**What we need**
An outdoor security patrol robot: a driverless four-wheel battery vehicle for car parks, campuses and yards. We are a security company. We run the robots on clients' sites and repair them in our own workshop.

**Why**
- Night patrols are hard to staff. The robot must be seen, see for itself, and let people reach our control room.

**Volume**
- 40 a year.

**Patrol**
- 16 km/h top speed, 16 hours on a charge.
- Climb 15° ramps, and start again on them.
- Turn within a 12 m circle between walls.
- At least 150 mm of ground clearance standing; cross 50 mm edges at walking pace.

**Size and mass**
- At most 3.0 m long, 1.8 m wide and 2.3 m high, for car park barriers and ceilings.
- At most 900 kg, for our trailers.

**Safety**
- Anyone beside it can stop it, from either side.
- Stop within 4 m from top speed on dry, level ground.
- On loss of power, stop and hold on a 15° ramp.
- See people on every side, close to the body too.

**People**
- Messages readable from all four sides, day and night.
- Passers-by can talk with our control room.

**Charging**
- Charge unattended on our 2 kW contactless floor plates.
- Full again in the 8 hours between patrols.

**Environment**
- Rain, wheel spray, sun, −20 to 40 °C.
- Hands and branches push with up to 200 N.

**Service and recovery**
- Our mechanics change the battery without lifting the vehicle.
- Tyres and brake parts come from the car trade.
- With a dead battery, one person can free the wheels with the body panels on, and winch the robot onto a trailer.

# The design

**What the ramp and the long night ask**

The finished vehicle weighs 816 kg. On 15° with 1.5 % rolling drag it needs 816 × 9.81 × 0.273 = 2.2 kN, or 680 N m at tyres of 310 mm radius. Starting at 0.5 m/s² adds 816 × 0.5 × 0.31 = 126 N m. At rest each wheel carries 2.0 kN; I take 6 kN for a kerb blow.

Sixteen hours set the battery. Four 12.8 V, 300 Ah lithium iron phosphate modules in series hold 15.4 kWh, an average of 0.96 kW. Lead-acid at 35 Wh/kg would weigh 440 kg against 124 kg for these modules, and would break the 900 kg limit.

**Steered like a car**

Skid steering needs no steering gear, but the wheelbase is 1,940 mm and the track 1,410 mm. At 900 kg and a grip of 0.7, sliding the tyres round takes 6.2 kN × 0.97 m = 6.0 kN m. At half the track that asks 8.5 kN of drive from tyres that grip with 6.2 kN. So the front wheels steer.

The rack moves 65 mm each way and turns the wheels about 29° and 31°. Turning parked tyres takes an estimated 190 N m a kingpin: 2 × 190 / 0.13 m = 2.9 kN, against 3 kN rated; so thin a margin on an estimate must be measured before release. At full lock the levers shorten to about 98 and 123 mm, and it takes 3.5 kN, within the rack's peak of 5 kN. A 30:1 reducer and a pinion of 11.25 mm radius bring that down to about 1.3 N m at the servo. The kingpins stand upright, 90 mm inboard of the tyre's middle, so with the wheels straight a 6 kN kerb blow puts 6 × 90/130 = 4.2 kN on the rack. At full lock it would be 5.5 kN, more than the peak, so the vehicle controller must keep turns near full lock to walking pace, a rule still to be written.

**One motor behind**

Two gearless hub motors would each have to hold about 340 N m on the ramp, and add their mass to the unsprung wheels. One 5 kW motor with 25:1 gearing and a differential does it with 30 N m: 30 × 25 × 0.95 = 710 N m continuous, up to 7.5 km/h, and 1,180 N m for a minute. At 16 km/h it turns 3,420 rpm of its 3,500. The unit is bought complete, with a parking brake on its input shaft.

**Wheels that give over an edge**

A sprung beam axle at hub height, 310 mm, would strike the lower rails, whose tops lie at 250 mm, once it drops 61 mm; behind, it would also run through the transaxle. Equal, parallel wishbones on 335 mm arms swing 10.5° and give 61 mm each way. The 60 N/mm spring acts at 0.55 of the wheel's travel, so the wheel feels 18 N/mm.

Each arm is welded from 30 × 4 mm tube with turned ends, which are bored after welding because heat distorts them. One milled 6061 knuckle serves all four corners; a casting would need a pattern and the same bored faces. Hubs, discs, calipers and 205/45 R17 tyres are bought.

Each ball joint in a knuckle is clamped by an M14 screw of class 10.9 at 130 N m, about 46 kN. Friction at 0.14 holds 6.5 kN. The tie rods' balls are still drawn at 70 N m, which holds only 3.5 kN, so the 4.2 kN kerb blow could make one slip until the screw bears; they must go to 130 N m too. The threads in the rack's eyes are 20 mm deep and would then see 46,000 / (π × 14 × 20 / 2) = 105 MPa of shear, which even mild steel stands. The seats and spacers are hardened 42CrMo4, since their 63 mm² tips bear 730 MPa.

**Brakes that need no power**

A spring pushes a tandem master cylinder, and a motor holds it back through a magnetic clutch. Loss of power or a stop button drops the clutch. At the end of its stroke the spring still gives 800 N on a 20 mm piston, 2.5 MPa. I estimate 350 N m a wheel from that, or 0.55 g. Holding on 15° asks 160 N m a wheel. The stop buttons run in two channels that also cut traction and steering.

**A steel spine with the battery low in the middle**

The chassis is 50 × 50 × 3 mm S355 tube, sawn and welded in a jig; laser-cut sheet closes the wheel arches. At 40 a year neither needs a die.

A battery lowered from above would mean taking off the turret, roof and computers. Here the pack, about 170 kg, slides out to the left on low-friction tape, over runners that reach the sill. Two stop screws keep it aboard until a trolley is ready. The left door and hull side come off first, and the door's two lower brackets must then be set again. A vent opens at 5 kPa and leads gas out below the belly.

**A body with two equal ends**

Both ends share the same hood, chin, rim and roof cap, so each of their forming tools makes 80 shells a year. That is too few for injection moulds of this size. The shells are 3 mm ASA, vacuum formed with draft and trimmed on a router. At the ends their screws stand in 10 mm holes under wide washers, because plastic grows more than the frame. Doors, hull sides and roof are 3 mm 5052 sheet on a welded 6063 tube frame. Ducts, door catches and camera housings are printed in nylon.

**Seeing past its own shoulders**

A lidar on top, about 2 m up, can't see the ground close to the body, because the display ring and the roof caps stand in its way. Four smaller lidars under the belt rim's corners cover the near ground. The tyres still hide a low strip beside each wheel, up to about 0.6 m high at the tyre itself. A child could crouch there, so each flank needs a further short-range sensor that looks past its tyres; its place must be worked out for turned wheels too. Four cameras in the head and a stereo camera above each hood look out all round. Display tiles at the ends, a screen in each door and the ring carry messages; loudspeakers and the stereo cameras' microphones carry talk.

**Leads, hoses and order of assembly**

Split entry frames let leads through the walls with their plugs on. The turret's data trunk climbs one rear roof leg and its supply the other. Brake hoses and wheel sensor leads have slack for lock and travel together.

The frame comes first, then drive and steering on their cradles, corners, belly plate, master switch, battery, power panel, upper frame, computer box, roof panel, ends, turret, hull sides and doors. The doors come off with four screws each.

**Check against the brief**

- Size: met with the wheels straight, 2,636 × 1,624 × 2,050 mm of 3.0 × 1.8 × 2.3 m; at full lock the tyres reach about 1.85 m across, so the buyer must say whether barriers are always passed straight. Mass: met, 816 of 900 kg.
- 16 km/h: not shown. 3,420 of 3,500 rpm leaves 2 %, about what a loaded tyre loses in rolling radius; if a test run falls short, the motor must turn faster.
- 15° ramp: torque met, 680 N m to drive and 810 to start, against 1,180 for a minute. With half the weight on the rear axle, grip must reach 0.273/0.483 = 0.57 before load shifts, and more when backing up. Wet ramps are to be tested. Ice grips with only about 0.1, so the buyer must say whether icy ramps are gritted or closed.
- 16 hours: to be tested. All lamps, displays, sensors, computers and held-off brakes at full power draw 0.77 kW, which leaves 0.19 kW for driving and converter losses. The displays must be dimmed.
- 12 m circle: met, 10.1 m at worst. The inner wheel turns only about 2.5° more than the outer, too little for true rolling, so the tyres scrub at full lock.
- 150 mm clearance: met, 180 mm under the charging receiver.
- 50 mm edges: to be tested; travel is 61 mm.
- 4 m stop: to be tested. Braking takes 1.8 m, which leaves 0.5 s for the reaction.
- Stop and hold without power: to be tested; the estimated brake torque is twice what holding asks.
- Stopping from either side: met, a button on each flank.
- Seeing people: missed close to the tyres, because of the strip beside the wheels; elsewhere to be tested.
- Messages: displays face all four sides; how well they read in full sun is to be tested. Talk: to be tested outdoors.
- Unattended charging: to be tested over the floor gap. Full in 8 hours: missed. The charger gives 30 A, so 240 of 300 Ah. The 2 kW plate has little more to give, so the whole night's average must come down to 240 × 51.2 / 16 = 0.77 kW, less half of what the robot and its battery heaters draw while it charges. Full power takes that much before the robot drives, and darkening every display would free only 6 × 15 + 4 × 30 + 2 × 35 = 280 W for driving and losses; whether messages stay readable on that budget has to be worked out.
- Rain and temperature: to be tested. The modules have heaters and the seams have seals.
- 200 N push: pushed at the lidar's top, the arch sees at most 100 N × 210 mm / 150 mm³ = 140 MPa, and even 5052-H32 sheet stands 160 MPa. The pillars under it and other projecting parts are to be tested.
- Battery change without lifting: met. Car-trade tyres and brake parts: met for tyres, discs and calipers; the brake actuator is special. The buyer must say whether a spare in the workshop will do.
- Freeing the wheels: missed when the robot stops with its front wheels turned, otherwise to be tested. A hexagon in the front left arch winds off the wheel brakes; the parking brake's lever is reached through the right rear arch. The steering's holding brake has no hand release, so wheels that stop turned stay turned; one must be added before release.
- Winching: to be tested. There are four tow eyes, and the bridle must run low, under the wishbones.

One more weak spot remains. The satellite antenna sits under the metal arch, so its reception must be tried.

Not yet in the model that follows:
- Sensors for the flanks: they hold up its release.
- The smaller power budget for the night: this holds it up too, or a night that empties the battery leaves the next one at least 60 Ah short.
- A hand release for the steering's holding brake: this holds it up too.
- 130 N m on the screws of the tie rods' balls, and the speed rule near full lock: both must be in place before the robot drives.

design.py (build123d, millimetres) builds the pieces and their assembly, and ends with product, the parts list, where each made piece names the folder of its shop programs. Its other words: bodies: what moves as one, the first standing still; joins: how the copies of a body hold; joints: a tree, each at 0 in the pose drawn; stops: copies that meet at the end of a range; loops: pins that close a linkage; couples: gears, screws, belts and cables; rolls: how it runs on the floor; springs: their two ends; cables: drawn only; order: each copy with the way it comes from, and how far; show: about six seconds of the product at work; along: threaded on before the wire is fixed; bends: pressed aside as the other moves; yearly: how many are made in a year; spec: the ratings, loads, sizes and flows of such a product; drives: what moves each axis. Part 1 of 6:

FILE: design.py
"""Outdoor security patrol robot: a driverless four-wheel battery vehicle. X forward, Y left, Z up."""

from collections import defaultdict
from functools import cache
from math import asin, atan2, cos, degrees, hypot, radians, sin, sqrt, tan

from build123d import *


# ---------------------------------------------------------------- running gear
AXLE_X, AXLE_Z, HUB_Y = 970, 310, 745  # half wheelbase, tyre radius, face that the wheel bolts to
WHEEL_OFFSET, TYRE_HALF, BEAD_R, FLANGE_R = 40, 103, 216, 232  # 7J x 17 rim, ET40
STUD_R, HUB_PILOT = 57.15, 64  # 5 x 114.3 wheel face, M12 x 1.5
PIVOT_Y, BALL_Y, LOWER_Z, UPPER_Z = 280, 615, 225, 440  # equal, parallel wishbones
PIVOT_SPAN, LEG_ANGLE, ARM_SWING = 160, 22, 10.5  # pivots each side of the axle; the swing gives 61 mm of bump and of droop
LEG_D, LEG_WALL, LEG_SPAN, SLEEVE_D, SLEEVE_L, BUSH_D, BUSH_L = 30, 4, PIVOT_SPAN + 2, 38, 44, 30, 50
APEX_W, APEX_DEPTH, APEX_H, NECK_L, NECK_T = 155, 35, 35, 39, 15  # the block and neck that carry the ball joint's cup
BALL_W, RACE_W, RACE_D, ROD_END_NECK = 19, 13.5, 34, 39  # spherical bearings and rod ends of size 14, ISO 12240 series K
CUP_D, CUP_SHOULDER, CUP_OPENING = 46, 2, 28
CIRCLIP_T, GROOVE_D, GROOVE_W, GROOVE_EDGE = 1.5, 35.7, 1.6, 2.65  # circlip DIN 472 34 x 1.5
SPACER_BORE, SPACER_D, SPACER_TIP, SPACER_LAND, SPACER_H = 14.2, 22, 16.8, 2, 5.5
SEAT_D, SEAT_LAND, SPIGOT_D, SPIGOT_L, WEDGE_T = 28, 1.5, 20, 4, 3.4  # the ball joints' seats in the knuckle, and the lock washers of their screws
BALL_RISE = BALL_W / 2 + SPACER_H
BRACKET_T, BRACKET_W, BRACKET_REACH, BRACKET_END, SHIM_T = 4, 40, 40, 16, 1
FORK_HALF = BUSH_L / 2 + SHIM_T + BRACKET_T  # a fork is 2 wider than its bush, and shims fill what the weldments leave
GUSSET_T, GUSSET_YS = 8, (350, 530)
DAMPER_U, DAMPER_LOW_Y, DAMPER_TOP_Y = 54, 456, 290  # u: from the axle toward the vehicle's end
KNUCKLE_IN, KNUCKLE_OUT, LUG_R, LUG_T = 654, 680, 22, 26
KNUCKLE_BORE, HUB_BOLT_R, HUB_BOLT_ANGLES, EAR_U, EAR_Z = 76, 56, (0, 120, 240), 82, 42
STEER_U, STEER_Y, STEER_LUG_T, STEER_FOOT_T = -130, 590, 20, 12
RACK_U, RACK_STROKE, PINION_R, SERVO_RATIO = -100, 65, 11.25, 30  # pinion of 15 teeth, module 1.5
RACK_Y, TIE_Z = STEER_Y - (BALL_Y - PIVOT_Y), AXLE_Z + STEER_LUG_T / 2 + BALL_RISE
TIE_L = hypot(BALL_Y - PIVOT_Y, STEER_U - RACK_U) - 2 * ROD_END_NECK
STAGE_RATIO, FINAL_CENTRES, FIRST_CENTRES, GEAR_SLOPE = 5, 112.5, 90, 30  # 15 : 75 teeth, modules 2.5 and 2

# ---------------------------------------------------------------- frames
TUBE, TUBE_WALL, TUBE_R = 50, 3, 5  # steel
RAIL_Y, FLOOR_Z, DECK_Z, RAIL_END = 215, 200, 636, 1155  # underside of the lower rails, top of the upper ones
BAY_X, OUTRIGGER_Y = 450, 495
POST_XS = (BAY_X, AXLE_X - PIVOT_SPAN, AXLE_X + PIVOT_SPAN)
RAIL_IN, RAIL_OUT, SILL_Z = RAIL_Y - TUBE / 2, RAIL_Y + TUBE / 2, FLOOR_Z + TUBE
POST_L = DECK_Z - TUBE - SILL_Z
DAMPER_LOW_Z, DAMPER_TOP_Z = LOWER_Z + LEG_D / 2 + GUSSET_T + BRACKET_REACH, DECK_Z - BRACKET_REACH
DAMPER_L = hypot(DAMPER_LOW_Y - DAMPER_TOP_Y, DAMPER_TOP_Z - DAMPER_LOW_Z)
CRADLE_T, CRADLE_BOLT_Y, BELLY_T = 10, 120, 5
BELLY_XS, BELLY_WING_Y, HULL_SCREW_Y = (150, 630, 970), 400, 472
BAR, BAR_WALL, BAR_R = 30, 2, 2  # aluminium
LEG_X, FOOT_T, FOOT_REACH, BELT_RAIL_Y = 300, 8, 45, RAIL_Y + BAR
DECK_T, DECK_SCREW_XS, HOOD_SCREW_X, CAP_SCREW_X, TOP_STUB_X = 4, (700, 1060), 560, 420, 350

# ---------------------------------------------------------------- body
SKIN = 3  # wall of the shells and panels
BELT_Z, BELT_Y, DOOR_LEAN = 805, 589, 9.3
HOOD_Z, DOOR_TOP_Z, ROOF_Z, SHOULDER_R = 1310, 1429, 1509, 75
DOOR_FOOT_X, DOOR_WAIST_X, ROOF_EDGE_X = 636, 467, 357
BELT_RAIL_TOP = BELT_Z - SKIN - DECK_T
DOOR_SCREW_X, DOOR_SCREW_RISE, DOOR_BRACKET_REACH = 566, 51, 40
DOOR_SHIM_T = 2  # a door bracket floats 2 each way on its stub, and its shim is chosen from 0 to 4
HULL_FOLDS = ((581, 506), (550, 435), (508, FLOOR_Z - SKIN))  # y, z of the hull side's creases and sill
HULL_EDGE = ((DOOR_FOOT_X, BELT_Z), (542, 506), (505, FLOOR_Z - 10))  # x, z
HOOD_FLARE, CAP_FLARE = 20, 26  # degrees by which their flanks close in toward the end
HOOD_BASE, HOOD_TOP = (1128, 1181, 190), (640, 700, 130)  # x of the corner, x of the crown, corner radius
CAP_BASE, CAP_TOP, CAP_EDGE_R = (612, 648, 100), (546, 578, 100), 88
RIM_OUTLINE = ((1056, 567, 40), (1217, 434, 40), (1266, 175, 700))  # x, y, radius
RIM_LOW_Z, RIM_SIDE_Z, RIM_STEP_Y, RIM_DRAFT = 726, 760, (398, 452), 3
BAND_Y, BAND_Z, BAND_T, BAND_R, BAND_CROWN = 574, 560, 2, 890, 1243
BAND_ARCH = ((585, 600), (660, 650), (870, 650), (960, 608), (1116, BAND_Z))  # x, z
TILE_W, TILE_H, TILE_T, TILE_Z = 243, 125, 6, 624
LEDGE_Z, LIP_Z, CHIN_Z, CHIN_X, CHIN_LEAN = 527, 492, 208, 1196, 15
CHIN_SCREW_Y, CHIN_SCREW_Z, LAMP_Y, LAMP_Z, POD_HOLE, POD_FACE_X = 254, 239, 259, 495, 98, 1306
SCREEN_W, SCREEN_H, SCREEN_Z, BEZEL_W, BEZEL_T = 150, 515, 1090, 206, 4
BUTTON_Z, STRIP_ANGLE = 757, 24
RING_R, RING_Z, RING_TOP, LID_Z, TURRET_BOLT_R, TURRET_POST_R = 348, 1537, 1664, 1700, 200, 255
HEAD_W, HEAD_TOP_W, HEAD_R, HEAD_Z, HEAD_EDGE_R, CAMERA_Z = 336, 322, 85, 1840, 22, 1763
ARCH_Y, ARCH_W, ARCH_Z, ARCH_R, LIDAR_D, TOP_Z = 146, 100, 1947, 122, 97, 2050

CLEAR = {3: 3.4, 4: 4.5, 5: 5.5, 6: 6.6, 8: 9, 10: 11, 12: 13.5}  # ISO 273 clearance holes
FLOAT = {6: 10, 10: 15}  # holes under wide washers, which take up the error of weldments and formings, and the growth of plastics
PITCH = {3: 0.5, 4: 0.7, 5: 0.8, 6: 1, 8: 1.25, 10: 1.5, 12: 1.75, 14: 2, 20: 2.5}
RIVET_NUT = {5: (7, 9, 13), 6: (9, 11, 15), 10: (13, 16, 21)}  # hole, countersunk head, length
CLINCH_HOLE = {5: 6.4, 6: 8.7}
X, Y, Z, ORIGIN = Vector(1, 0, 0), Vector(0, 1, 0), Vector(0, 0, 1), Vector(0, 0, 0)
BOTH = (1, -1)
ENTRY, ENTRY_CUT, ENTRY_WAYS, ENTRY_SCREWS = (147, 40, 17), (112, 24), range(-42, 43, 21), (-65, 65)  # split cable entry frame for a 24-pole connector's cut-out
ENTRY_YS = (-85, 85)
ON_BASE = (Align.CENTER, Align.CENTER, Align.MIN)
CUT, KEEP = Mode.SUBTRACT, Mode.INTERSECT


# ================================================================ modelling aids
def seat(at, way=Z, across=None):
    """A place whose z points along way and whose x points along across."""
    way = Vector(way).normalized()
    across = Vector(across) if across is not None else X if abs(way.X) < 0.9 else Y
    return Location(Plane(at, across - way * across.dot(way), way))


def spot(place, *point):
    return (place * Pos(*point)).position


def heading(place, way=Z):
    return spot(place, *way) - place.position


def polar(radius, angle):
    return radius * cos(radians(angle)), radius * sin(radians(angle))


def four(x, y, *z):
    return [(sx * x, sy * y, *z) for sx in BOTH for sy in BOTH]


def path(points, close=False):
    """Lines through points (x, y) or (x, y, corner radius)."""
    corners, stops = [Vector(*p[:2]) for p in points], []
    for k, (p, here) in enumerate(zip(points, corners)):
        if len(p) < 3 or not p[2]:
            stops.append((here, None, here))
            continue
        back, on = (corners[k - 1] - here).normalized(), (corners[(k + 1) % len(points)] - here).normalized()
        half = radians(back.get_angle(on)) / 2
        reach = p[2] / tan(half)
        stops.append((here + back * reach, here + (back + on).normalized() * (p[2] / sin(half) - p[2]), here + on * reach))
    edges = []
    for k, stop in enumerate(stops):
        if stop[1] is not None:
            edges.append(Edge.make_three_point_arc(*stop))
        if close or k + 1 < len(stops):
            edges.append(Edge.make_line(stop[2], stops[(k + 1) % len(stops)][0]))
    return Wire(edges)


def outline(points, plane=Plane.XY):
    """A closed sketch through points, facing along the plane's normal."""
    area = sum(a[0] * b[1] - b[0] * a[1] for a, b in zip(points, [*points[1:], points[0]]))
    return plane * Face(path(points if area > 0 else points[::-1], close=True))


def mirrored(half):
    """A half outline at +y, completed on the other side."""
    return [*half, *[(p[0], -p[1], *p[2:]) for p in half[::-1] if p[1]]]


def oblong(w, h, r=0, plane=Plane.XY):
    return outline([(w / 2, h / 2, r), (-w / 2, h / 2, r), (-w / 2, -h / 2, r), (w / 2, -h / 2, r)], plane)


def shifted(points, by):
    """The open line through points, moved to its left."""
    corners, moved = [Vector(*p[:2]) for p in points], []
    lefts = [Z.cross(b - a).normalized() for a, b in zip(corners, corners[1:])]
    for k, (p, here) in enumerate(zip(points, corners)):
        a, b = lefts[max(k - 1, 0)], lefts[min(k, len(lefts) - 1)]
        there = here + (a + b) * (by / (1 + a.dot(b)))
        moved.append((there.X, there.Y, p[2] - by * (1 if a.cross(b).Z > 0 else -1) if len(p) > 2 else 0))
    return moved


def folded(points, thickness, plane=Plane.XY):
    """The section of a bent sheet: one face runs through points, the metal lies to their left."""
    return outline([*points, *shifted(points, thickness)[::-1]], plane)


def turn(profile, mode=Mode.ADD, place=Location()):
    """Revolves (radius, z) points about the place's z axis."""
    revolve(place * outline(profile, Plane.XZ), Axis(place.position, heading(place)), mode=mode)


def rod(points, way, d, length, mode=Mode.ADD):
    with Locations(*[seat(p, way) for p in points]):
        Cylinder(d / 2, length, align=ON_BASE, mode=mode)


def bore(points, way, d, depth):
    rod(points, way, d, depth, CUT)


def block(x0, x1, y0, y1, z0, z1, r=0, mode=Mode.ADD):
    extrude(oblong(abs(x1 - x0), abs(y1 - y0), r, Plane(((x0 + x1) / 2, (y0 + y1) / 2, z0))), z1 - z0, mode=mode)


def tap_blind(at, way, d, depth, pitch=None):
    """A blind tapped hole, drilled three pitches deeper."""
    pitch = pitch or PITCH[d]
    core, deep = (d - pitch) / 2, depth + 3 * pitch
    turn([(0, 0), (d / 2, 0), (d / 2, depth), (core, depth), (core, deep), (0, deep + 0.6 * core)], CUT, seat(at, way))


def sink(points, way, d, head, depth):
    """Holes with a 90 degree countersink."""
    for at in points:
        turn([(0, 0), (head / 2, 0), (d / 2, (head - d) / 2), (d / 2, depth), (0, depth)], CUT, seat(at, way))


def flat_plate(sketch, thickness, *holes):
    """A plate on z = 0; holes are (diameter, [(x, y), ...]) or sketches of windows."""
    with BuildPart() as plate:
        extrude(sketch, thickness)
        for hole in holes:
            if isinstance(hole, Face):
                extrude(hole, thickness, mode=CUT)
            else:
                bore(hole[1], Z, hole[0], thickness)
    return plate.part


def entry_cuts(places, wall):
    """The window and the screw holes under each cable entry frame."""
    for place in places:
        extrude(place * oblong(*ENTRY_CUT, 3), -wall, mode=CUT)
        bore([spot(place, x, 0, 0) for x in ENTRY_SCREWS], -heading(place), CLEAR[5], wall)


def door_y(z):
    return BELT_Y - (z - BELT_Z) * tan(radians(DOOR_LEAN))


def door_x(z):
    """Where the door's edge lies at that height."""
    if z < HOOD_Z:
        return DOOR_FOOT_X + (DOOR_WAIST_X - DOOR_FOOT_X) * (z - BELT_Z) / (HOOD_Z - BELT_Z)
    return DOOR_WAIST_X + (ROOF_EDGE_X - DOOR_WAIST_X) * (z - HOOD_Z) / (ROOF_Z - HOOD_Z)


# ================================================================ formed shells (drawn at the front end; the rear ones are the same)
SEAM, BEAD = 1.5, 0.5  # gaps between neighbouring panels, which seals fill, and under a shell's edge for a bead of sealant that isn't drawn
HOOD_GAP = 2  # between a hood's edge and the rim, where its seal is squeezed by a third
SIDE_VIEW = Plane.XZ


def nose_plan(z, flank, flare, corner_x, crown_x, radius, back):
    """A level section: two flanks through the point flank, a bowed front, rounded corners."""
    side = [Vector(x, flank[1] - (x - flank[0]) * tan(radians(flare)), z) for x in (back, corner_x)]
    left, right = side, [Vector(p.X, -p.Y, z) for p in side]
    front = Edge.make_three_point_arc(right[1], (crown_x, 0, z), left[1]) if crown_x > corner_x else Edge.make_line(right[1], left[1])
    plan = Face(Wire([Edge.make_line(*right), front, Edge.make_line(*left[::-1]), Edge.make_line(left[0], right[0])]))
    return plan.fillet_2d(radius, plan.vertices().sort_by(Axis.X)[-2:]).outer_wire()


def flank_plane(low, high, flare):
    """The inside of a flat flank that ends at the door's edge between two heights; its normal points out."""
    a, b = (Vector(door_x(z), door_y(z), z) for z in (low, high))
    along = Vector(*polar(1, -flare))
    normal = (b - a).cross(along).normalized()
    return Plane(a - normal * SKIN, along, normal)


def grown(core, radius):
    """The core with a layer all round, which rounds its edges to that radius."""
    return core.offset_3d([], radius, kind=Kind.ARC)


def tapered_body(low, high, flare, base, top, edge_r, inset):
    """A hood or roof cap as a solid, or with inset the room in it; it runs on below and behind its trimmed edges."""
    flank = edge_r / hypot(*tuple(flank_plane(low, high, flare).z_dir)[:2])
    front = edge_r * hypot(1, (base[1] - top[1]) / (high - low))
    levels = []
    for z in (low - 200, high - edge_r):
        x, y, corner, crown, r = (a + (b - a) * (z - low) / (high - low) for a, b in zip((door_x(low), door_y(low), *base), (door_x(high), door_y(high), *top)))
        levels.append(nose_plan(z, (x, y - flank / cos(radians(flare))), flare, corner - front, crown - front, r - edge_r, door_x(high) - 40))
    return grown(Solid.make_loft(levels, ruled=True), edge_r - inset)


@cache
def hood_body(inset=0):
    return tapered_body(BELT_Z, HOOD_Z, HOOD_FLARE, HOOD_BASE, HOOD_TOP, 9, inset)


@cache
def cap_body(inset=0):
    return tapered_body(HOOD_Z, ROOF_Z, CAP_FLARE, CAP_BASE, CAP_TOP, CAP_EDGE_R, inset)


HOOD_EDGE, CAP_EDGE = ([(door_x(z) + SEAM, z) for z in heights] for heights in ((BELT_Z + HOOD_GAP, HOOD_Z), (HOOD_Z + BEAD, ROOF_Z)))


def beyond(edge, top):
    """Side view of all that lies ahead of a trimmed edge."""
    return outline([edge[0], (1400, edge[0][1]), (1400, top + 1), (edge[1][0], top + 1), edge[1]], SIDE_VIEW)


STEREO_X, STEREO_SCREW_Y = 668, 90
HOOD_HOLES = [(HOOD_SCREW_X, s * RAIL_Y, HOOD_Z) for s in BOTH]
STEREO_HOLES = [(STEREO_X, s * STEREO_SCREW_Y, HOOD_Z) for s in BOTH]
SHELF_PORTS = [(520, s * 330, HOOD_Z) for s in BOTH]  # air and leads to the louvres


def make_hood():
    with BuildPart() as hood:
        add(hood_body())
        add(hood_body(SKIN), mode=CUT)
        extrude(beyond(HOOD_EDGE, HOOD_Z), 700, both=True, mode=KEEP)
        bore(HOOD_HOLES, -Z, FLOAT[6], SKIN)
        bore(STEREO_HOLES, -Z, CLEAR[4], SKIN)
        bore([(STEREO_X, 0, HOOD_Z)], -Z, 12, SKIN)
        bore(SHELF_PORTS, -Z, 24, SKIN)
    return hood.part


CAP_HOLES, PUCK_AT = [(CAP_SCREW_X, s * RAIL_Y, ROOF_Z) for s in BOTH], Vector(430, 0, ROOF_Z)
SLOTS, SLOT_W, SLOT_PITCH, SLOT_START, SLOT_END_R = 9, 6, 11.5, 21, 20


def cap_flank(side):
    """The inside of the roof cap's flank, at the door's waist; y runs up the slope."""
    plane = flank_plane(HOOD_Z, ROOF_Z, CAP_FLARE)
    origin, normal = (Vector(v.X, side * v.Y, v.Z) for v in (plane.origin, plane.z_dir))
    return seat(origin, normal, Z.cross(normal))


def louvre_slots(side):
    """The level slots are sawn with a disc: the two ends of its path, at each slot's lower face."""
    flank, rises = cap_flank(side), [SLOT_START + k * SLOT_PITCH for k in range(SLOTS)]
    out = Vector(*tuple(heading(flank))[:2]).normalized()
    return [[spot(flank, -side * x, y, 0) + out * (SLOT_END_R - 8) for x in (26 - 0.39 * y, 112 - 0.27 * y)] for y in rises]


def make_roof_cap():
    with BuildPart() as cap:
        add(cap_body())
        add(cap_body(SKIN), mode=CUT)
        extrude(beyond(CAP_EDGE, ROOF_Z), 700, both=True, mode=KEEP)
        bore(CAP_HOLES, -Z, FLOAT[6], SKIN)
        bore([PUCK_AT], -Z, 16.5, SKIN)
        for a, b in louvre_slots(1) + louvre_slots(-1):
            with BuildSketch(Plane((a + b) / 2, b - a, Z)):
                SlotCenterToCenter((b - a).length, 2 * SLOT_END_R)
            extrude(amount=SLOT_W, mode=CUT)
    return cap.part


def rim_line(inset=0):
    """The belt rim's outline at its top edge."""
    lean = (RIM_OUTLINE[0][1] - BELT_Y) / (RIM_OUTLINE[0][0] - DOOR_FOOT_X)
    return shifted(mirrored([(DOOR_FOOT_X - 40, BELT_Y - 40 * lean), *RIM_OUTLINE])[::-1], inset)


@cache
def rim_body(inset=0):
    edge_r, draft = 10, radians(RIM_DRAFT)
    levels = [Pos(0, 0, z) * path(rim_line(edge_r / cos(draft) - (BELT_Z - z) * tan(draft)), close=True) for z in (RIM_LOW_Z - 20, BELT_Z - edge_r)]
    return grown(Solid.make_loft(levels, ruled=True), edge_r - inset)


def rim_face(first, side, along, z):
    """A place on the rim's outer face, on the facet that begins at that corner; x lies level."""
    a, b = (Vector(p[0], side * p[1], BELT_Z) for p in RIM_OUTLINE[first:first + 2])
    level = (b - a).normalized()
    out = Z.cross(level) * side
    normal = out * cos(radians(RIM_DRAFT)) + Z * sin(radians(RIM_DRAFT))
    return seat(a + level * along + (out * tan(radians(RIM_DRAFT)) - Z) * (BELT_Z - z), normal, Z.cross(normal))


MARKER_SEATS = [rim_face(0, side, 103, 780) for side in BOTH]
HEADLAMP_SEATS = [rim_face(1, side, 132, 761) for side in BOTH]
RIM_LAMP_SCREW = 50
HOOD_FLANK = flank_plane(BELT_Z, HOOD_Z, HOOD_FLARE)
HOOD_FOOT_REACH, HOOD_FOOT_STATIONS, ARCH_MOUTH_X = 42, (90, 330), 750
DECK_WINDOW = oblong(390, 560, 30, Plane((880, 0, 0)))


def hood_feet():
    """Places of the hood's bonded feet on the rim: the origin is the screw, x points to the flank."""
    out = Vector(HOOD_FLANK.z_dir.X, HOOD_FLANK.z_dir.Y).normalized()
    heel = Vector(DOOR_FOOT_X, BELT_Y, BELT_Z) - out * (SKIN / HOOD_FLANK.z_dir.dot(out) + HOOD_FOOT_REACH)
    points = [heel + HOOD_FLANK.x_dir * s for s in HOOD_FOOT_STATIONS]
    return [seat((p.X, side * p.Y, p.Z), Z, (out.X, side * out.Y, 0)) for side in BOTH for p in points]


RIM_SCREWS = [(1098, s * 150) for s in BOTH]
RIM_STEP = outline([(-700, 700), (-700, RIM_SIDE_Z), (-RIM_STEP_Y[1], RIM_SIDE_Z), (-RIM_STEP_Y[0], RIM_LOW_Z),
                    (RIM_STEP_Y[0], RIM_LOW_Z), (RIM_STEP_Y[1], RIM_SIDE_Z), (700, RIM_SIDE_Z), (700, 700)], Plane.YZ)


def make_belt_rim():
    with BuildPart() as rim:
        add(rim_body())
        add(rim_body(SKIN), mode=CUT)
        block(DOOR_FOOT_X + SEAM, 1400, -700, 700, RIM_LOW_Z, BELT_Z + 1, mode=KEEP)
        extrude(RIM_STEP, 1400, mode=CUT)
        extrude(DECK_WINDOW, BELT_Z + 1, mode=CUT)
        bore([foot.position for foot in hood_feet()] + [(*p, BELT_Z) for p in RIM_SCREWS], -Z, FLOAT[6], SKIN)
        for place in MARKER_SEATS + HEADLAMP_SEATS:
            bore([spot(place, s * RIM_LAMP_SCREW, 0, 1) for s in BOTH], -heading(place), CLEAR[4], SKIN + 2)
            bore([spot(place, 0, 0, 1)], -heading(place), 8, SKIN + 2)
    return rim.part


def chin_x(z):
    return CHIN_X + (z - CHIN_Z) * tan(radians(CHIN_LEAN))


CHIN_LEVELS = (  # z, point of the flank, its flare, x of the corner, x of the crown, corner radius
    (CHIN_Z - 15, (1050, 380), 22, chin_x(CHIN_Z - 15), 0, 22),
    (LIP_Z - 24, (1050, 428), 29, chin_x(LIP_Z - 24), 0, 32),
    (LIP_Z, (1050, 436), 31, 1278, 1316, 55),
    (LEDGE_Z, (1050, 444), 32, 1280, 1318, 80),
    (BAND_Z + 6, (1050, 428), 30, 1153, 1234, 180))
CHIN_EDGE = ((BAND_ARCH[-1][0], BAND_Z - BEAD), (BAND_ARCH[-1][0], 390), (1172, CHIN_Z))  # x, z of the wheel arch
CHIN_SCREWS = [seat((chin_x(CHIN_SCREW_Z), s * CHIN_SCREW_Y, CHIN_SCREW_Z), (cos(radians(CHIN_LEAN)), 0, -sin(radians(CHIN_LEAN)))) for s in BOTH]


CORNER_MARKS = 8


def plan_marks(plan):
    """Points of a level section, from the back of its right flank round to the left one's, with their directions."""
    edges = plan.edges().sort_by(Axis.X)[1:].sort_by(Axis.Y)
    marks = []
    for edge, count in zip(edges, (1, CORNER_MARKS, 2, CORNER_MARKS, 1)):
        shares = [k / count for k in range(1 if marks else 0, count + 1)]
        marks += [(edge, t if edge.position_at(0).Y < edge.position_at(1).Y else 1 - t) for t in shares]
    return [(edge.position_at(t), edge.tangent_at(t) * (1 if edge.tangent_at(t).Y > 0 else -1)) for edge, t in marks]


def plan_through(p):
    n = CORNER_MARKS
    corners = [Edge.make_spline(run, parameters=list(range(n + 1))) for run in (p[1:n + 2], p[n + 3:-1])]
    return Wire([Edge.make_line(*p[:2]), corners[0], Edge.make_spline(p[n + 1:n + 4]), corners[1], Edge.make_line(*p[-2:]), Edge.make_line(p[-1], p[0])])


@cache
def chin_body(inset=0):
    """Lofted through its levels, with its three creases eased over 7 mm a side."""
    tracks = []
    for marks in zip(*(plan_marks(nose_plan(*level, 1015)) for level in CHIN_LEVELS)):
        line = [marks[0]]
        for (before, _), (here, way), (after, _) in zip(marks, marks[1:], marks[2:]):
            down, up = (here + (other - here).normalized() * 7 for other in (before, after))
            line += [(down, way), ((down + up + here * 2) / 4, way), (up, way)]
        line.append(marks[-1])
        track = []
        for k, (here, way) in enumerate(line):
            runs = [line[j + 1][0] - line[j][0] for j in (max(k - 1, 0), min(k, len(line) - 2))]
            a, b = (way.cross(run).normalized() for run in runs)
            moved = here - (a + b) * (inset / (1 + a.dot(b)))
            track.append(moved + runs[0] * ((here.Z - moved.Z) / runs[0].Z) if k in (0, len(line) - 1) else moved)
        tracks.append(track)
    return Solid.make_loft([plan_through(list(row)) for row in zip(*tracks)], ruled=True)


def make_chin():
    with BuildPart() as chin:
        add(chin_body())
        add(chin_body(SKIN), mode=CUT)
        extrude(outline([*CHIN_EDGE, (1400, CHIN_Z), (1400, BAND_Z - BEAD)], SIDE_VIEW), 700, both=True, mode=KEEP)
        bore([(1200, s * LAMP_Y, LAMP_Z) for s in BOTH], X, POD_HOLE, 200)
        bore([spot(place, 0, 0, 1) for place in CHIN_SCREWS], -heading(CHIN_SCREWS[0]), FLOAT[6], SKIN + 2)
    return chin.part


TURRET_POSTS = [polar(TURRET_POST_R, 45 + 90 * k) for k in range(4)]
HEAD_DRAFT = degrees(atan2((HEAD_W - HEAD_TOP_W) / 2, HEAD_Z - LID_Z))
HEAD_FOOT_REACH, LID_HOLE = 30, 200
HEAD_FEET = [Rot(0, 0, 90 * k) * Pos(HEAD_W / 2 - SKIN / cos(radians(HEAD_DRAFT)) - HEAD_FOOT_REACH, 62, LID_Z) for k in range(4)]


@cache
def lid_body(inset=0):
    crown = shifted([(RING_R + 14, RING_TOP - 20), (RING_R + 12, RING_TOP + 12, 8), (RING_R - 30, LID_Z - 4, 40), (TURRET_POST_R + 20, LID_Z, 200), (0, LID_Z)], inset)
    return Solid.revolve(outline([(0, crown[0][1]), *crown], Plane.XZ), 360, Axis.Z)


def make_turret_lid():
    with BuildPart() as lid:
        add(lid_body())
        add(lid_body(SKIN), mode=CUT)
        block(-400, 400, -400, 400, RING_TOP, LID_Z + 1, mode=KEEP)
        bore([(*p, LID_Z) for p in TURRET_POSTS], -Z, CLEAR[6], SKIN)
        bore([foot.position for foot in HEAD_FEET], -Z, CLEAR[5], SKIN)
        bore([(*p, LID_Z) for p in ARCH_SCREWS], -Z, 12, SKIN)
        bore([(0, 0, LID_Z)], -Z, LID_HOLE, SKIN)
    return lid.part


# ================================================================ sheet panels
BAND_SWEEP = 23.8  # half the angle of the band's front arc
BAND_CENTRE = Vector(BAND_CROWN - BAND_R, 0, 0)


def tile_seats():
    """Places of the three display tiles on the band; x lies level."""
    ways = [Vector(*polar(1, k * degrees((TILE_W + 1) / BAND_R))) for k in (-1, 0, 1)]
    return [seat(BAND_CENTRE + way * BAND_R + Z * TILE_Z, way, Z.cross(way)) for way in ways]


def arc_spots(place, radius, offsets):
    """Places along the arc of that radius which touches the place."""
    return [place * Pos(0, 0, -radius) * Rot(0, degrees(s / radius), 0) * Pos(0, 0, radius) for s in offsets]


TILE_SCREWS, RING_SCREWS, GROMMET_HOLE = (-90, 90), (-220, 220), 25
BAND_PORTS = [seat(BAND_CENTRE + Vector(*polar(BAND_R, s * 21), 752), (*polar(1, s * 21), 0)) for s in BOTH]  # leads to the rim's lamps


def make_nose_band():
    peak, corner_y = BAND_CENTRE.X + BAND_R / cos(radians(BAND_SWEEP)), 408
    plan = mirrored([(BAND_ARCH[0][0], BAND_Y), (690, BAND_Y, 150), (peak - corner_y * tan(radians(BAND_SWEEP)), corner_y, 90), (peak, 0, BAND_R)])
    with BuildPart() as band:
        extrude(folded(plan[::-1], BAND_T, Plane.XY.offset(BAND_Z)), BELT_RAIL_TOP - BAND_Z)
        extrude(outline([(BAND_ARCH[0][0], BAND_Z), *BAND_ARCH], SIDE_VIEW), 700, both=True, mode=CUT)
        for tile in tile_seats():
            for place, d in zip(arc_spots(tile, BAND_R, (*TILE_SCREWS, 0)), (CLEAR[4], CLEAR[4], 16)):
                bore([spot(place, 0, 0, 1)], -heading(place), d, BAND_T + 2)
        for place in BAND_PORTS:
            bore([spot(place, 0, 0, 1)], -heading(place), GROMMET_HOLE, BAND_T + 2)
    return band.part


HULL_TOP, HOOD_ARM_TOP = BELT_RAIL_TOP + SKIN, HOOD_Z - SKIN
HULL_EDGE_R, DOOR_FOOT_Z = 7, BELT_Z - 2
BRACKET_Z, HANGER_Z = HULL_TOP + DOOR_SHIM_T, HOOD_ARM_TOP + DOOR_SHIM_T
HULL_TILT = Vector(0, HULL_TOP - HULL_FOLDS[0][1], HULL_FOLDS[0][0] - BELT_Y).normalized()
BUTTON_SEAT = seat((0, BELT_Y + (HULL_TOP - BUTTON_Z) * HULL_TILT.Z / HULL_TILT.Y, BUTTON_Z), HULL_TILT)


def bracket_y(z):
    """Where the screw of a door bracket stands, whose foot lies at that height."""
    return door_y(z) - SKIN / cos(radians(DOOR_LEAN)) - DOOR_BRACKET_REACH


def make_hull_side():
    """The left side; turned round, it is the right one."""
    section = [(HULL_SCREW_Y - 17, FLOOR_Z - SKIN), (*HULL_FOLDS[2], 15), (*HULL_FOLDS[1], 4), (*HULL_FOLDS[0], 7), (BELT_Y, HULL_TOP, HULL_EDGE_R), (BELT_Y - 60, HULL_TOP)]
    edge = [(HULL_EDGE[0][0] - SEAM, BELT_Z), (HULL_EDGE[0][0] - SEAM, BELT_Z - 15), HULL_EDGE[1], (HULL_EDGE[2][0], FLOOR_Z + 15), HULL_EDGE[2]]
    with BuildPart() as side:
        extrude(folded(section, SKIN, Plane.YZ), DOOR_FOOT_X, both=True)
        extrude(outline([*edge, *[(-x, z) for x, z in edge[::-1]]], SIDE_VIEW), 700, both=True, mode=KEEP)
        bore([(s * BAY_X, HULL_SCREW_Y, FLOOR_Z) for s in BOTH], -Z, FLOAT[6], SKIN)
        bore([(s * DOOR_SCREW_X, bracket_y(BRACKET_Z), HULL_TOP) for s in BOTH], -Z, FLOAT[6], SKIN)
        bore([spot(BUTTON_SEAT, 0, 0, 1)], -HULL_TILT, 22.4, SKIN + 2)  # 22 mm stop button, IEC 60947-5-1
    return side.part


DOOR_SEAT = seat((0, BELT_Y, BELT_Z), (0, *polar(1, DOOR_LEAN)), -X)  # the left door's outer face; y runs up the slope


def door_rise(z):
    return (z - BELT_Z) / cos(radians(DOOR_LEAN))


DOOR_SCREW_SHIFT = SKIN * tan(radians(DOOR_LEAN))
DOOR_SCREWS = [(s * x, door_rise(z) + DOOR_SCREW_RISE + DOOR_SCREW_SHIFT) for x, z in ((DOOR_SCREW_X, BRACKET_Z), (TOP_STUB_X, HANGER_Z)) for s in BOTH]
PIN_D, PIN_L, PIN_HEAD, PIN_OFFSET = 6, 25, 9, 54  # the door hangs on two pins, so far outside its upper screws; their heads lie under the catches
DOOR_PINS = [(s * (TOP_STUB_X + PIN_OFFSET), DOOR_SCREWS[-1][1]) for s in BOTH]
BEZEL_STUDS = four(SCREEN_W / 2 + 14, 220)


def make_door():
    edge = [(door_x(z), door_rise(z)) for z in (DOOR_FOOT_Z, HOOD_Z, DOOR_TOP_Z)]
    middle = door_rise(SCREEN_Z)
    with BuildPart() as door:
        add(flat_plate(outline([*edge, *[(-x, y) for x, y in edge[::-1]]]), SKIN, (CLEAR[6], DOOR_SCREWS),
                       (CLEAR[4], [(x, y + middle) for x, y in BEZEL_STUDS]), oblong(SCREEN_W + 4, SCREEN_H + 4, 4, Plane((0, middle, 0)))))
        sink([(*p, SKIN) for p in DOOR_PINS], -Z, PIN_D, PIN_HEAD, SKIN)
    return door.part


DOOR_RIB, DOOR_RIBS = 20, {"Door foot rib": (1060, 13), "Door head rib": (760, 600)}  # square tubes inside the door: length and rise


def make_door_foot_rib():
    return tube(DOOR_RIBS["Door foot rib"][0], DOOR_RIB, BAR_WALL, BAR_R)


def make_door_head_rib():
    return tube(DOOR_RIBS["Door head rib"][0], DOOR_RIB, BAR_WALL, BAR_R)


def make_screen_bezel():
    return flat_plate(oblong(BEZEL_W, SCREEN_H + 58, 5), BEZEL_T, (4, BEZEL_STUDS), oblong(SCREEN_W, SCREEN_H, 3))


def make_button_plate():
    return flat_plate(oblong(BEZEL_W, 74, 3), 2, (22.4, [(0, 0)]))


TURRET_BOLTS = [polar(TURRET_BOLT_R, 22.5 + 45 * k) for k in range(8)]
SHOULDER_AXIS = Vector(0, door_y(ROOF_Z) - SHOULDER_R * tan(radians(45 - DOOR_LEAN / 2)), ROOF_Z - SHOULDER_R)
STRIP_SEAT = seat(SHOULDER_AXIS + Vector(0, *polar(SHOULDER_R, STRIP_ANGLE)), (0, *polar(1, STRIP_ANGLE)))


def make_roof_panel():
    low = DOOR_TOP_Z + 2 * SEAM
    section = Plane.YZ.offset(-DOOR_WAIST_X) * path([(door_y(low), low), (door_y(ROOF_Z), ROOF_Z, SHOULDER_R), (-door_y(ROOF_Z), ROOF_Z, SHOULDER_R), (-door_y(low), low)])
    edge = [(door_x(z), z) for z in (HOOD_Z, ROOF_Z + 10)]
    between = Solid.extrude(outline([*edge, *[(-x, z) for x, z in edge[::-1]]], SIDE_VIEW.offset(-700)), -Y * 1400)
    face = Shell((Shell.extrude(section, X * 2 * DOOR_WAIST_X) & between).faces())
    with BuildPart() as roof:
        add(Solid.thicken(face, -SKIN * face.faces().sort_by(Axis.Z)[-1].normal_at().Z))
        bore([(*p, ROOF_Z) for p in TURRET_BOLTS], -Z, CLEAR[8], SKIN)
        bore([(0, 0, ROOF_Z)], -Z, TURRET_HOLE, SKIN)
        for place in (STRIP_SEAT, Rot(0, 0, 180) * STRIP_SEAT):
            bore([spot(place, 0, 0, 1)], -heading(place), 6, SKIN + 2)
    return roof.part


# ================================================================ seals: lengths of T-section rubber
# The stem fills a seam, the foot is stuck behind the fixed panel, and the other panel squeezes the lip by a third
SEAL_LIP, SEAL_FOOT, SEAL_T, SEAL_SQUEEZE, SEAL_SUNK = 6, 5, 3, 1.5, 1
DOOR_EDGE = [Vector(door_x(z), door_y(z), z) for z in (BELT_Z + 4, HOOD_Z - 7)]


def make_hood_seal():
    """x runs across the seam toward the hood, and y out of the door."""
    bend = radians(HOOD_FLANK.z_dir.get_angle(heading(DOOR_SEAT)))
    stem, toe = ((x, -SKIN / cos(bend) - x * tan(bend)) for x in (SEAM - 0.2, SEAM + SEAL_FOOT))
    lip = SEAL_SQUEEZE - SKIN
    section = [(-SEAL_LIP, lip), (0, lip), (0, -SEAL_SUNK), (stem[0], -SEAL_SUNK), stem, toe, (toe[0], toe[1] - SEAL_T), (0, -SKIN - SEAL_T), (-SEAL_LIP, -SKIN - SEAL_T)]
    with BuildPart() as seal:
        extrude(outline(section), (DOOR_EDGE[1] - DOOR_EDGE[0]).length / 2, both=True)
    return seal.part


def make_door_head_seal():
    """Lies as the door does, with z = 0 on its outer face."""
    top, eave = door_rise(DOOR_TOP_Z), door_rise(DOOR_TOP_Z + 2 * SEAM)
    with BuildPart() as seal:
        for low, high, face in ((top, eave, -SEAL_SUNK), (top - SEAL_LIP, top, SEAL_SQUEEZE - SKIN), (eave, eave + 2 * SEAL_FOOT, -SKIN)):
            ends = [(door_x(BELT_Z + y * cos(radians(DOOR_LEAN))) - SEAL_LIP - 2, y) for y in (low, high)]
            extrude(outline([*ends, *[(-x, y) for x, y in ends[::-1]]], Plane.XY.offset(face)), -SKIN - SEAL_T - face)
        block(-door_x(DOOR_TOP_Z), door_x(DOOR_TOP_Z), top, eave, SEAL_SQUEEZE - SKIN, -SEAL_SUNK)
    return seal.part


def make_hood_foot_seal():
    """A flat strip on the rim, under the hood's whole edge."""
    with BuildPart() as seal:
        add(hood_body())
        add(hood_body(SEAL_LIP), mode=CUT)
        block(HOOD_EDGE[0][0], 1400, -700, 700, BELT_Z, BELT_Z + HOOD_GAP, mode=KEEP)
    return seal.part


def make_door_foot_seal():
    """Stuck on the hull side's top edge: it fills the slot under the door, and stands up behind it, where the door squeezes it."""
    foot, top, back = DOOR_FOOT_Z - SKIN * sin(radians(DOOR_LEAN)), BELT_Z + 1.5, BELT_Y - 8
    lip = [door_y(z) - SKIN + SEAL_SQUEEZE for z in (foot, top)]
    with BuildPart() as seal:
        extrude(outline([(back, HULL_TOP - 6), (lip[0], HULL_TOP - 6), (lip[0], foot), (lip[1], top), (back + 2, top, 1.5), (back, HULL_TOP + 2)], Plane.YZ), DOOR_FOOT_X - SEAM, both=True)
        extrude(outline([HULL_FOLDS[0], (BELT_Y, HULL_TOP, HULL_EDGE_R), (back - 5, HULL_TOP), (back - 5, HULL_FOLDS[0][1])], Plane.YZ), DOOR_FOOT_X, both=True, mode=CUT)
    return seal.part


SCREEN_FLANGE, SCREEN_FLANGE_T, SCREEN_DEPTH, SCREEN_GASKET_T = (SCREEN_W + 48, SCREEN_H + 16), 3, 34, 2


def make_screen_gasket():
    """Between the door and the screen's flange; 3 thick when free."""
    return flat_plate(oblong(*SCREEN_FLANGE, 6), SCREEN_GASKET_T, oblong(SCREEN_W + 2, SCREEN_H + 2, 2), (CLEAR[4], BEZEL_STUDS))


def cap_slab(start, end):
    """What lies between two planes, so far ahead of the edge that door and roof panel share."""
    heights = (HOOD_Z + 2, ROOF_Z + 10)
    side = outline([(door_x(z) + x, z) for x, way in ((start, 1), (end, -1)) for z in heights[::way]], SIDE_VIEW.offset(-700))
    return Solid.extrude(side, -Y * 1400)


def waist_body(inset):
    """The room between the doors and under the roof panel."""
    half = [(door_y(HOOD_Z - 50), HOOD_Z - 50), (door_y(ROOF_Z), ROOF_Z, SHOULDER_R)]
    return Solid.extrude(outline(shifted([*half, *[(-p[0], *p[1:]) for p in half[::-1]]], inset), Plane.YZ), X * DOOR_FOOT_X)


def make_cap_seal():
    """Runs up one flank of the roof cap, over the roof and down the other; its lip and foot are cut away over the roof beams."""
    with BuildPart() as seal:
        add(cap_slab(-SEAL_LIP, SEAM + SEAL_FOOT))
        add(waist_body(SEAL_SUNK), mode=KEEP)
        add(cap_body(SKIN + SEAL_T), mode=CUT)
        add(cap_slab(SEAM, 30) - cap_body(SKIN), mode=CUT)
        add(cap_slab(-30, 0) - waist_body(SKIN - SEAL_SQUEEZE), mode=CUT)
        for s in BOTH:
            block(0, ROOF_BEAM_X, s * RAIL_Y - BAR / 2, s * RAIL_Y + BAR / 2, ROOF_Z - BAR, ROOF_Z - SKIN - 0.1, mode=CUT)
    return seal.part


# ================================================================ turret
TURRET_FLOOR_T = 6
DRUM_Z, DRUM_T, DRUM_START, DRUM_SWEEP = (ROOF_Z + TURRET_FLOOR_T, RING_TOP + 6), 2, 45.025, 359.95
RING_SEATS = [seat((*polar(RING_R, 90 * k), (RING_Z + RING_TOP) / 2 - 1), (*polar(1, 90 * k), 0), (*polar(1, 90 * k + 90), 0)) for k in range(4)]
TURRET_HUB_Y, TURRET_HOLE, TURRET_COLLAR = 275, 120, (130, 25)  # the leads' hole in floor and roof; outside and height of the upstand round it
TURRET_RING_D, TURRET_RING_CORD, TURRET_GROOVE = 430, 3, (4, 2.3)  # O-ring outside the bolts, and width and depth of its groove: squeezed by 23 %
TURRET_RING_R, WEEP_D = (TURRET_RING_D + TURRET_RING_CORD) / 2, 5


def make_turret_floor():
    with BuildPart() as floor:
        add(flat_plate(Face(Wire.make_circle(RING_R + 5)), TURRET_FLOOR_T, (CLEAR[8], TURRET_BOLTS), (TURRET_HOLE, [(0, 0)])))
        turn([(TURRET_RING_R + s * TURRET_GROOVE[0] / 2, z) for s in BOTH for z in (0, TURRET_GROOVE[1])[::s]], CUT)
        sink([(x, TURRET_HUB_Y + y, 0) for x, y in unit_screws("Turret hub")], Z, CLEAR[4], 9.2, TURRET_FLOOR_T)
    return floor.part


def make_turret_o_ring():
    with BuildPart() as o_ring:
        Torus(TURRET_RING_R, TURRET_RING_CORD / 2)
    return o_ring.part


def make_turret_collar():
    """Welded round the floor's hole: what gets into the turret leaves by the drum's weep holes instead."""
    return washer(TURRET_COLLAR[0], TURRET_HOLE, TURRET_COLLAR[1])


def make_turret_drum():
    """Rolled from one strip, whose ends are welded together."""
    with BuildPart() as drum:
        section = outline([(RING_R - DRUM_T, DRUM_Z[0]), (RING_R, DRUM_Z[0]), (RING_R, DRUM_Z[1]), (RING_R - DRUM_T, DRUM_Z[1])], Plane.XZ)
        revolve(Rot(0, 0, DRUM_START) * section, Axis.Z, DRUM_SWEEP)
        for arc in RING_SEATS:
            for place, d in zip(arc_spots(arc, RING_R, (*RING_SCREWS, 0)), (CLEAR[4], CLEAR[4], 16)):
                bore([spot(place, 0, 0, 1)], -heading(place), d, 4)
        for s in BOTH:
            bore([(s * (RING_R + 1), 0, DRUM_Z[0] + WEEP_D)], -X * s, WEEP_D, 4)
    return drum.part


MAST_PLATE_T, PILLAR_L = 5, HEAD_Z - LID_Z
MAST_PLATE_Z = LID_Z - SKIN - MAST_PLATE_T
TURRET_POST_L = MAST_PLATE_Z - ROOF_Z - TURRET_FLOOR_T


def make_turret_post():
    with BuildPart() as post:
        rod([ORIGIN], Z, 16, TURRET_POST_L)
        tap_blind((0, 0, TURRET_POST_L), -Z, 6, 20)
    return post.part

def make_mast_plate():
    """Lies on the posts under the lid, and carries the camera head and, on four pillars, the arch with its lidar."""
    return flat_plate(Face(Wire.make_circle(TURRET_POST_R + 11)), MAST_PLATE_T, (CLEAR[6], TURRET_POSTS), (LID_HOLE, [(0, 0)]),
                      (CLEAR[5], ARCH_SCREWS + [tuple(foot.position)[:2] for foot in HEAD_FEET]))


def make_mast_pillar():
    with BuildPart() as pillar:
        hexagon(8, 0, PILLAR_L)
        rod([Z * PILLAR_L], Z, 5, 10)
        bore([ORIGIN], Z, 5, 14)
    return pillar.part


def head_half(z):
    return HEAD_W / 2 - (z - LID_Z) * tan(radians(HEAD_DRAFT))


CAMERA_SEATS = [Rot(0, 0, 90 * k) * seat((head_half(CAMERA_Z), 0, CAMERA_Z), (cos(radians(HEAD_DRAFT)), 0, sin(radians(HEAD_DRAFT))), Y) for k in range(4)]
ARCH_SCREWS, CAMERA_HOLE, LIDAR_PORT_Y = four(40, ARCH_Y - 26), 65, 91
VENT_X, VENT_W, VENT_H, VENT_HOLE_X = 158, 56, 20, 126
HEAD_SLEEVE_PLAY, HEAD_SLEEVE = 0.2, (10, 5.3, SKIN)  # outside, bore, length: wider than a pillar's corners, so the arch is clamped on steel and the head not at all


@cache
def head_body(inset=0):
    widths = {z: 2 * (head_half(z) - HEAD_EDGE_R / cos(radians(HEAD_DRAFT))) for z in (LID_Z - 10, HEAD_Z - HEAD_EDGE_R)}
    core = Solid.make_loft([oblong(w, w, HEAD_R - HEAD_EDGE_R, Plane.XY.offset(z)).outer_wire() for z, w in widths.items()], ruled=True)
    return grown(core, HEAD_EDGE_R - inset)


def make_camera_head():
    with BuildPart() as head:
        add(head_body())
        add(head_body(SKIN), mode=CUT)
        block(-200, 200, -200, 200, LID_Z + BEAD, HEAD_Z + 1, mode=KEEP)
        for place in CAMERA_SEATS:
            bore([spot(place, 0, 0, 1)], -heading(place), CAMERA_HOLE, SKIN + 2)
        bore([(*p, HEAD_Z) for p in ARCH_SCREWS], -Z, HEAD_SLEEVE[0] + HEAD_SLEEVE_PLAY, SKIN)
        bore([(x, 0, HEAD_Z) for x in (-VENT_HOLE_X, 0, VENT_HOLE_X)], -Z, 16.5, SKIN)
        bore([(0, LIDAR_PORT_Y, HEAD_Z)], -Z, 20 + GLAND_PLAY, SKIN)
    return head.part


def make_head_vent():
    """A cowl on the head's top edge, whose shoulder is its floor and drains it; it shelters a breather."""
    low, top = HEAD_Z - HEAD_EDGE_R, HEAD_Z + VENT_H
    with BuildPart() as cowl:
        extrude(outline([(VENT_X - 60, low), (VENT_X, low), (VENT_X - 2, top, 5), (VENT_X - 48, top, 8), (VENT_X - 60, HEAD_Z)], SIDE_VIEW), VENT_W / 2, both=True)
        block(VENT_HOLE_X - 13, VENT_X - 5, 5 - VENT_W / 2, VENT_W / 2 - 5, low, top - 5, mode=CUT)
        extrude(oblong(VENT_W - 14, 30, 4, Plane((VENT_X, 0, HEAD_Z - 6), Y, X)), -8, mode=CUT)
        add(head_body(), mode=CUT)
    return cowl.part


LIDAR_SCREWS = [(s * 34, 0) for s in BOTH]


def make_arch():
    half = [(ARCH_Y - 40, HEAD_Z), (ARCH_Y + 2, HEAD_Z, 6), (ARCH_Y - 36, ARCH_Z, ARCH_R)]
    with BuildPart() as arch:
        extrude(folded([*half, *[(-p[0], *p[1:]) for p in half[::-1]]], SKIN, Plane.YZ), ARCH_W / 2, both=True)
        bore([(*p, HEAD_Z) for p in ARCH_SCREWS], Z, CLINCH_HOLE[5], SKIN)
        bore([(*p, ARCH_Z) for p in LIDAR_SCREWS], -Z, CLEAR[5], SKIN)
        bore([(0, 0, ARCH_Z)], -Z, 18, SKIN)
    return arch.part


# ================================================================ wheels: z points outward, 0 is the face on the hub
def across_tyre(half):
    """A (radius, distance from the tyre's middle) half section, completed."""
    return [(p[0], s * p[1] - WHEEL_OFFSET, *p[2:]) for s in BOTH for p in half[::s]]


RIB_PITCH, TREAD_PITCHES = 36, 56


def make_tyre():
    with BuildPart() as tyre:
        turn(across_tyre([(AXLE_Z, 50, 300), (AXLE_Z - 5, TYRE_HALF - 7, 28), (268, TYRE_HALF), (FLANGE_R + 3, TYRE_HALF), (FLANGE_R + 0.1, 89),
                          (BEAD_R, 89), (BEAD_R, 76), (245, 93, 20), (AXLE_Z - 17, 88, 20)]))
        for k in range(4):
            z = (k - 1.5) * RIB_PITCH - WHEEL_OFFSET
            turn([(AXLE_Z - 7, z - 3), (AXLE_Z + 1, z - 4.5), (AXLE_Z + 1, z + 4.5), (AXLE_Z - 7, z + 3)], CUT)
        with Locations(*[(0, 0, s * 86 - WHEEL_OFFSET) for s in BOTH]), PolarLocations(AXLE_Z - 3, TREAD_PITCHES):
            Box(14, 3, 40, mode=CUT)  # shoulder grooves
        with Locations(*[Pos(0, 0, k * RIB_PITCH - WHEEL_OFFSET) * Rot(0, 0, 2 * k) for k in (-1, 0, 1)]), PolarLocations(AXLE_Z, TREAD_PITCHES):
            Box(6, 1.2, RIB_PITCH, rotation=(20, 0, 0), mode=CUT)  # sipes
    return tyre.part


def make_wheel():
    barrel = [(FLANGE_R, 61), (FLANGE_R, 49), (BEAD_R, 49), (BEAD_R, 25), (203, 12), (203, -20), (BEAD_R - 4, -40), (BEAD_R, -100), (BEAD_R, -129), (FLANGE_R, -129), (FLANGE_R, -138),
              (FLANGE_R - 8, -138), (BEAD_R - 6, -128), (BEAD_R - 10, -42), (197, -22), (197, 14), (BEAD_R - 8, 30), (BEAD_R - 4, 54), (FLANGE_R - 10, 61)]
    fork = [(30, 15), (78, 13, 20), (108, 31, 40), (208, 63), (211, 53), (113, 19, 40), (94, 0, 5)]
    with BuildPart() as wheel:
        for k in range(5):
            extrude(Rot(0, 0, 72 * k + 36) * outline(mirrored(fork)), 62)
        rod([ORIGIN], Z, 152, 62)
        turn([(0, 0), (76, 0), (84, 10), (205, 30), (220, 40), (220, 57), (165, 54, 200), (70, 30, 60), (0, 30)], KEEP)
        turn(barrel)
        bore([ORIGIN], Z, HUB_PILOT + 0.1, 62)
        bore([Z * 16], Z, HUB_PILOT + 2, 8)  # for the cap's barb
        bore([(*polar(STUD_R, 72 * k), 0) for k in range(5)], Z, 13, 14)
        bore([(*polar(STUD_R, 72 * k), 14) for k in range(5)], Z, 28, 40)
        rod([(205, 0, 27)], (-0.4, 0, 1), 9, 30)  # valve
    return wheel.part


def make_white_ring():
    with BuildPart() as ring:
        face = TYRE_HALF - WHEEL_OFFSET
        turn([(226, face), (262, face), (261, face + 2), (244, face + 4, 60), (227, face + 2)])
    return ring.part


# ================================================================ frames: every tube lies along its own x, about its middle
def tube(length, size=TUBE, wall=TUBE_WALL, r=TUBE_R, nuts=()):
    """Square tube. nuts: (x, thread, the way that its face looks) of each rivet nut."""
    with BuildPart() as piece:
        extrude(oblong(size, size, r, Plane.YZ), length / 2, both=True)
        extrude(oblong(size - 2 * wall, size - 2 * wall, r - wall, Plane.YZ), length / 2, both=True, mode=CUT)
        for x, d, way in nuts:
            sink([X * x + way * size / 2], -way, *RIVET_NUT[d][:2], wall)
    return piece.part


def bar(length, *nuts):
    return tube(length, BAR, BAR_WALL, BAR_R, nuts=[(x, 6, Z) for x in nuts])


BATTERY_BOLT_X, PANEL_SCREW_X, PROP_X = 300, 180, POST_XS[2]
FOOT_XS, PIPE_CLIP_XS = (LEG_X, PROP_X), [s * x for x in (120, 380, 600, 900) for s in BOTH]
OUTRIGGER_MID, TOWER_Y = (RAIL_OUT + OUTRIGGER_Y) / 2, 320
RUNNER_MID, RUNNER_NUT_YS, SLIDE_T = OUTRIGGER_MID - TUBE / 2, (260, 420), 1  # the battery's screws, and the stops that keep it from sliding out


def make_lower_rail():
    return tube(2 * RAIL_END, nuts=[(s * x, 6, -Z) for x in BELLY_XS for s in BOTH])


def make_upper_rail():
    return tube(2 * RAIL_END, nuts=[(s * PANEL_SCREW_X, 6, Z) for s in BOTH] + [(s * (x - FOOT_REACH), 10, Z) for x in FOOT_XS for s in BOTH] + [(x, 5, Y) for x in PIPE_CLIP_XS])


def make_frame_post():
    return tube(POST_L)


def make_cross_member():
    return tube(2 * RAIL_IN)


BEARER_HOLES = (12, 24)  # for a cradle's screw in the upper wall, and for its washer and the key in the lower one


def make_cradle_bearer():
    with BuildPart() as bearer:
        add(tube(2 * RAIL_IN))
        for way, d in zip((Z, -Z), BEARER_HOLES):
            bore([X * s * CRADLE_BOLT_Y for s in BOTH], way, d, TUBE)
    return bearer.part


def make_battery_runner():
    """Continues a cross member from the rail to the sill, so that the battery is carried all the way out."""
    return tube(OUTRIGGER_Y - TUBE - RAIL_OUT, nuts=[(y - RUNNER_MID, 10, Z) for y in RUNNER_NUT_YS])


def make_slide_tape():
    return flat_plate(oblong(TUBE - 2 * TUBE_R, 2 * (OUTRIGGER_Y - TUBE_R)), SLIDE_T, (CLEAR[10], [(0, s * y) for y in RUNNER_NUT_YS for s in BOTH]))


TOW_X, TOW_T = 600, 10


def make_tow_eye():
    """Stands out from a lower rail in each wheel arch, for a winch's bridle or a lashing."""
    return flat_plate(outline([(-45, 0), (45, 0), (30, 72, 28), (-30, 72, 28)]), TOW_T, (30, [(0, 40)]))


def make_outrigger():
    return tube(OUTRIGGER_Y - RAIL_OUT, nuts=[(y - OUTRIGGER_MID, 6, -Z) for y in (BELLY_WING_Y, HULL_SCREW_Y)])


def make_sill():
    return tube(2 * BAY_X - TUBE)


def make_damper_tower():
    return tube(2 * TOWER_Y)
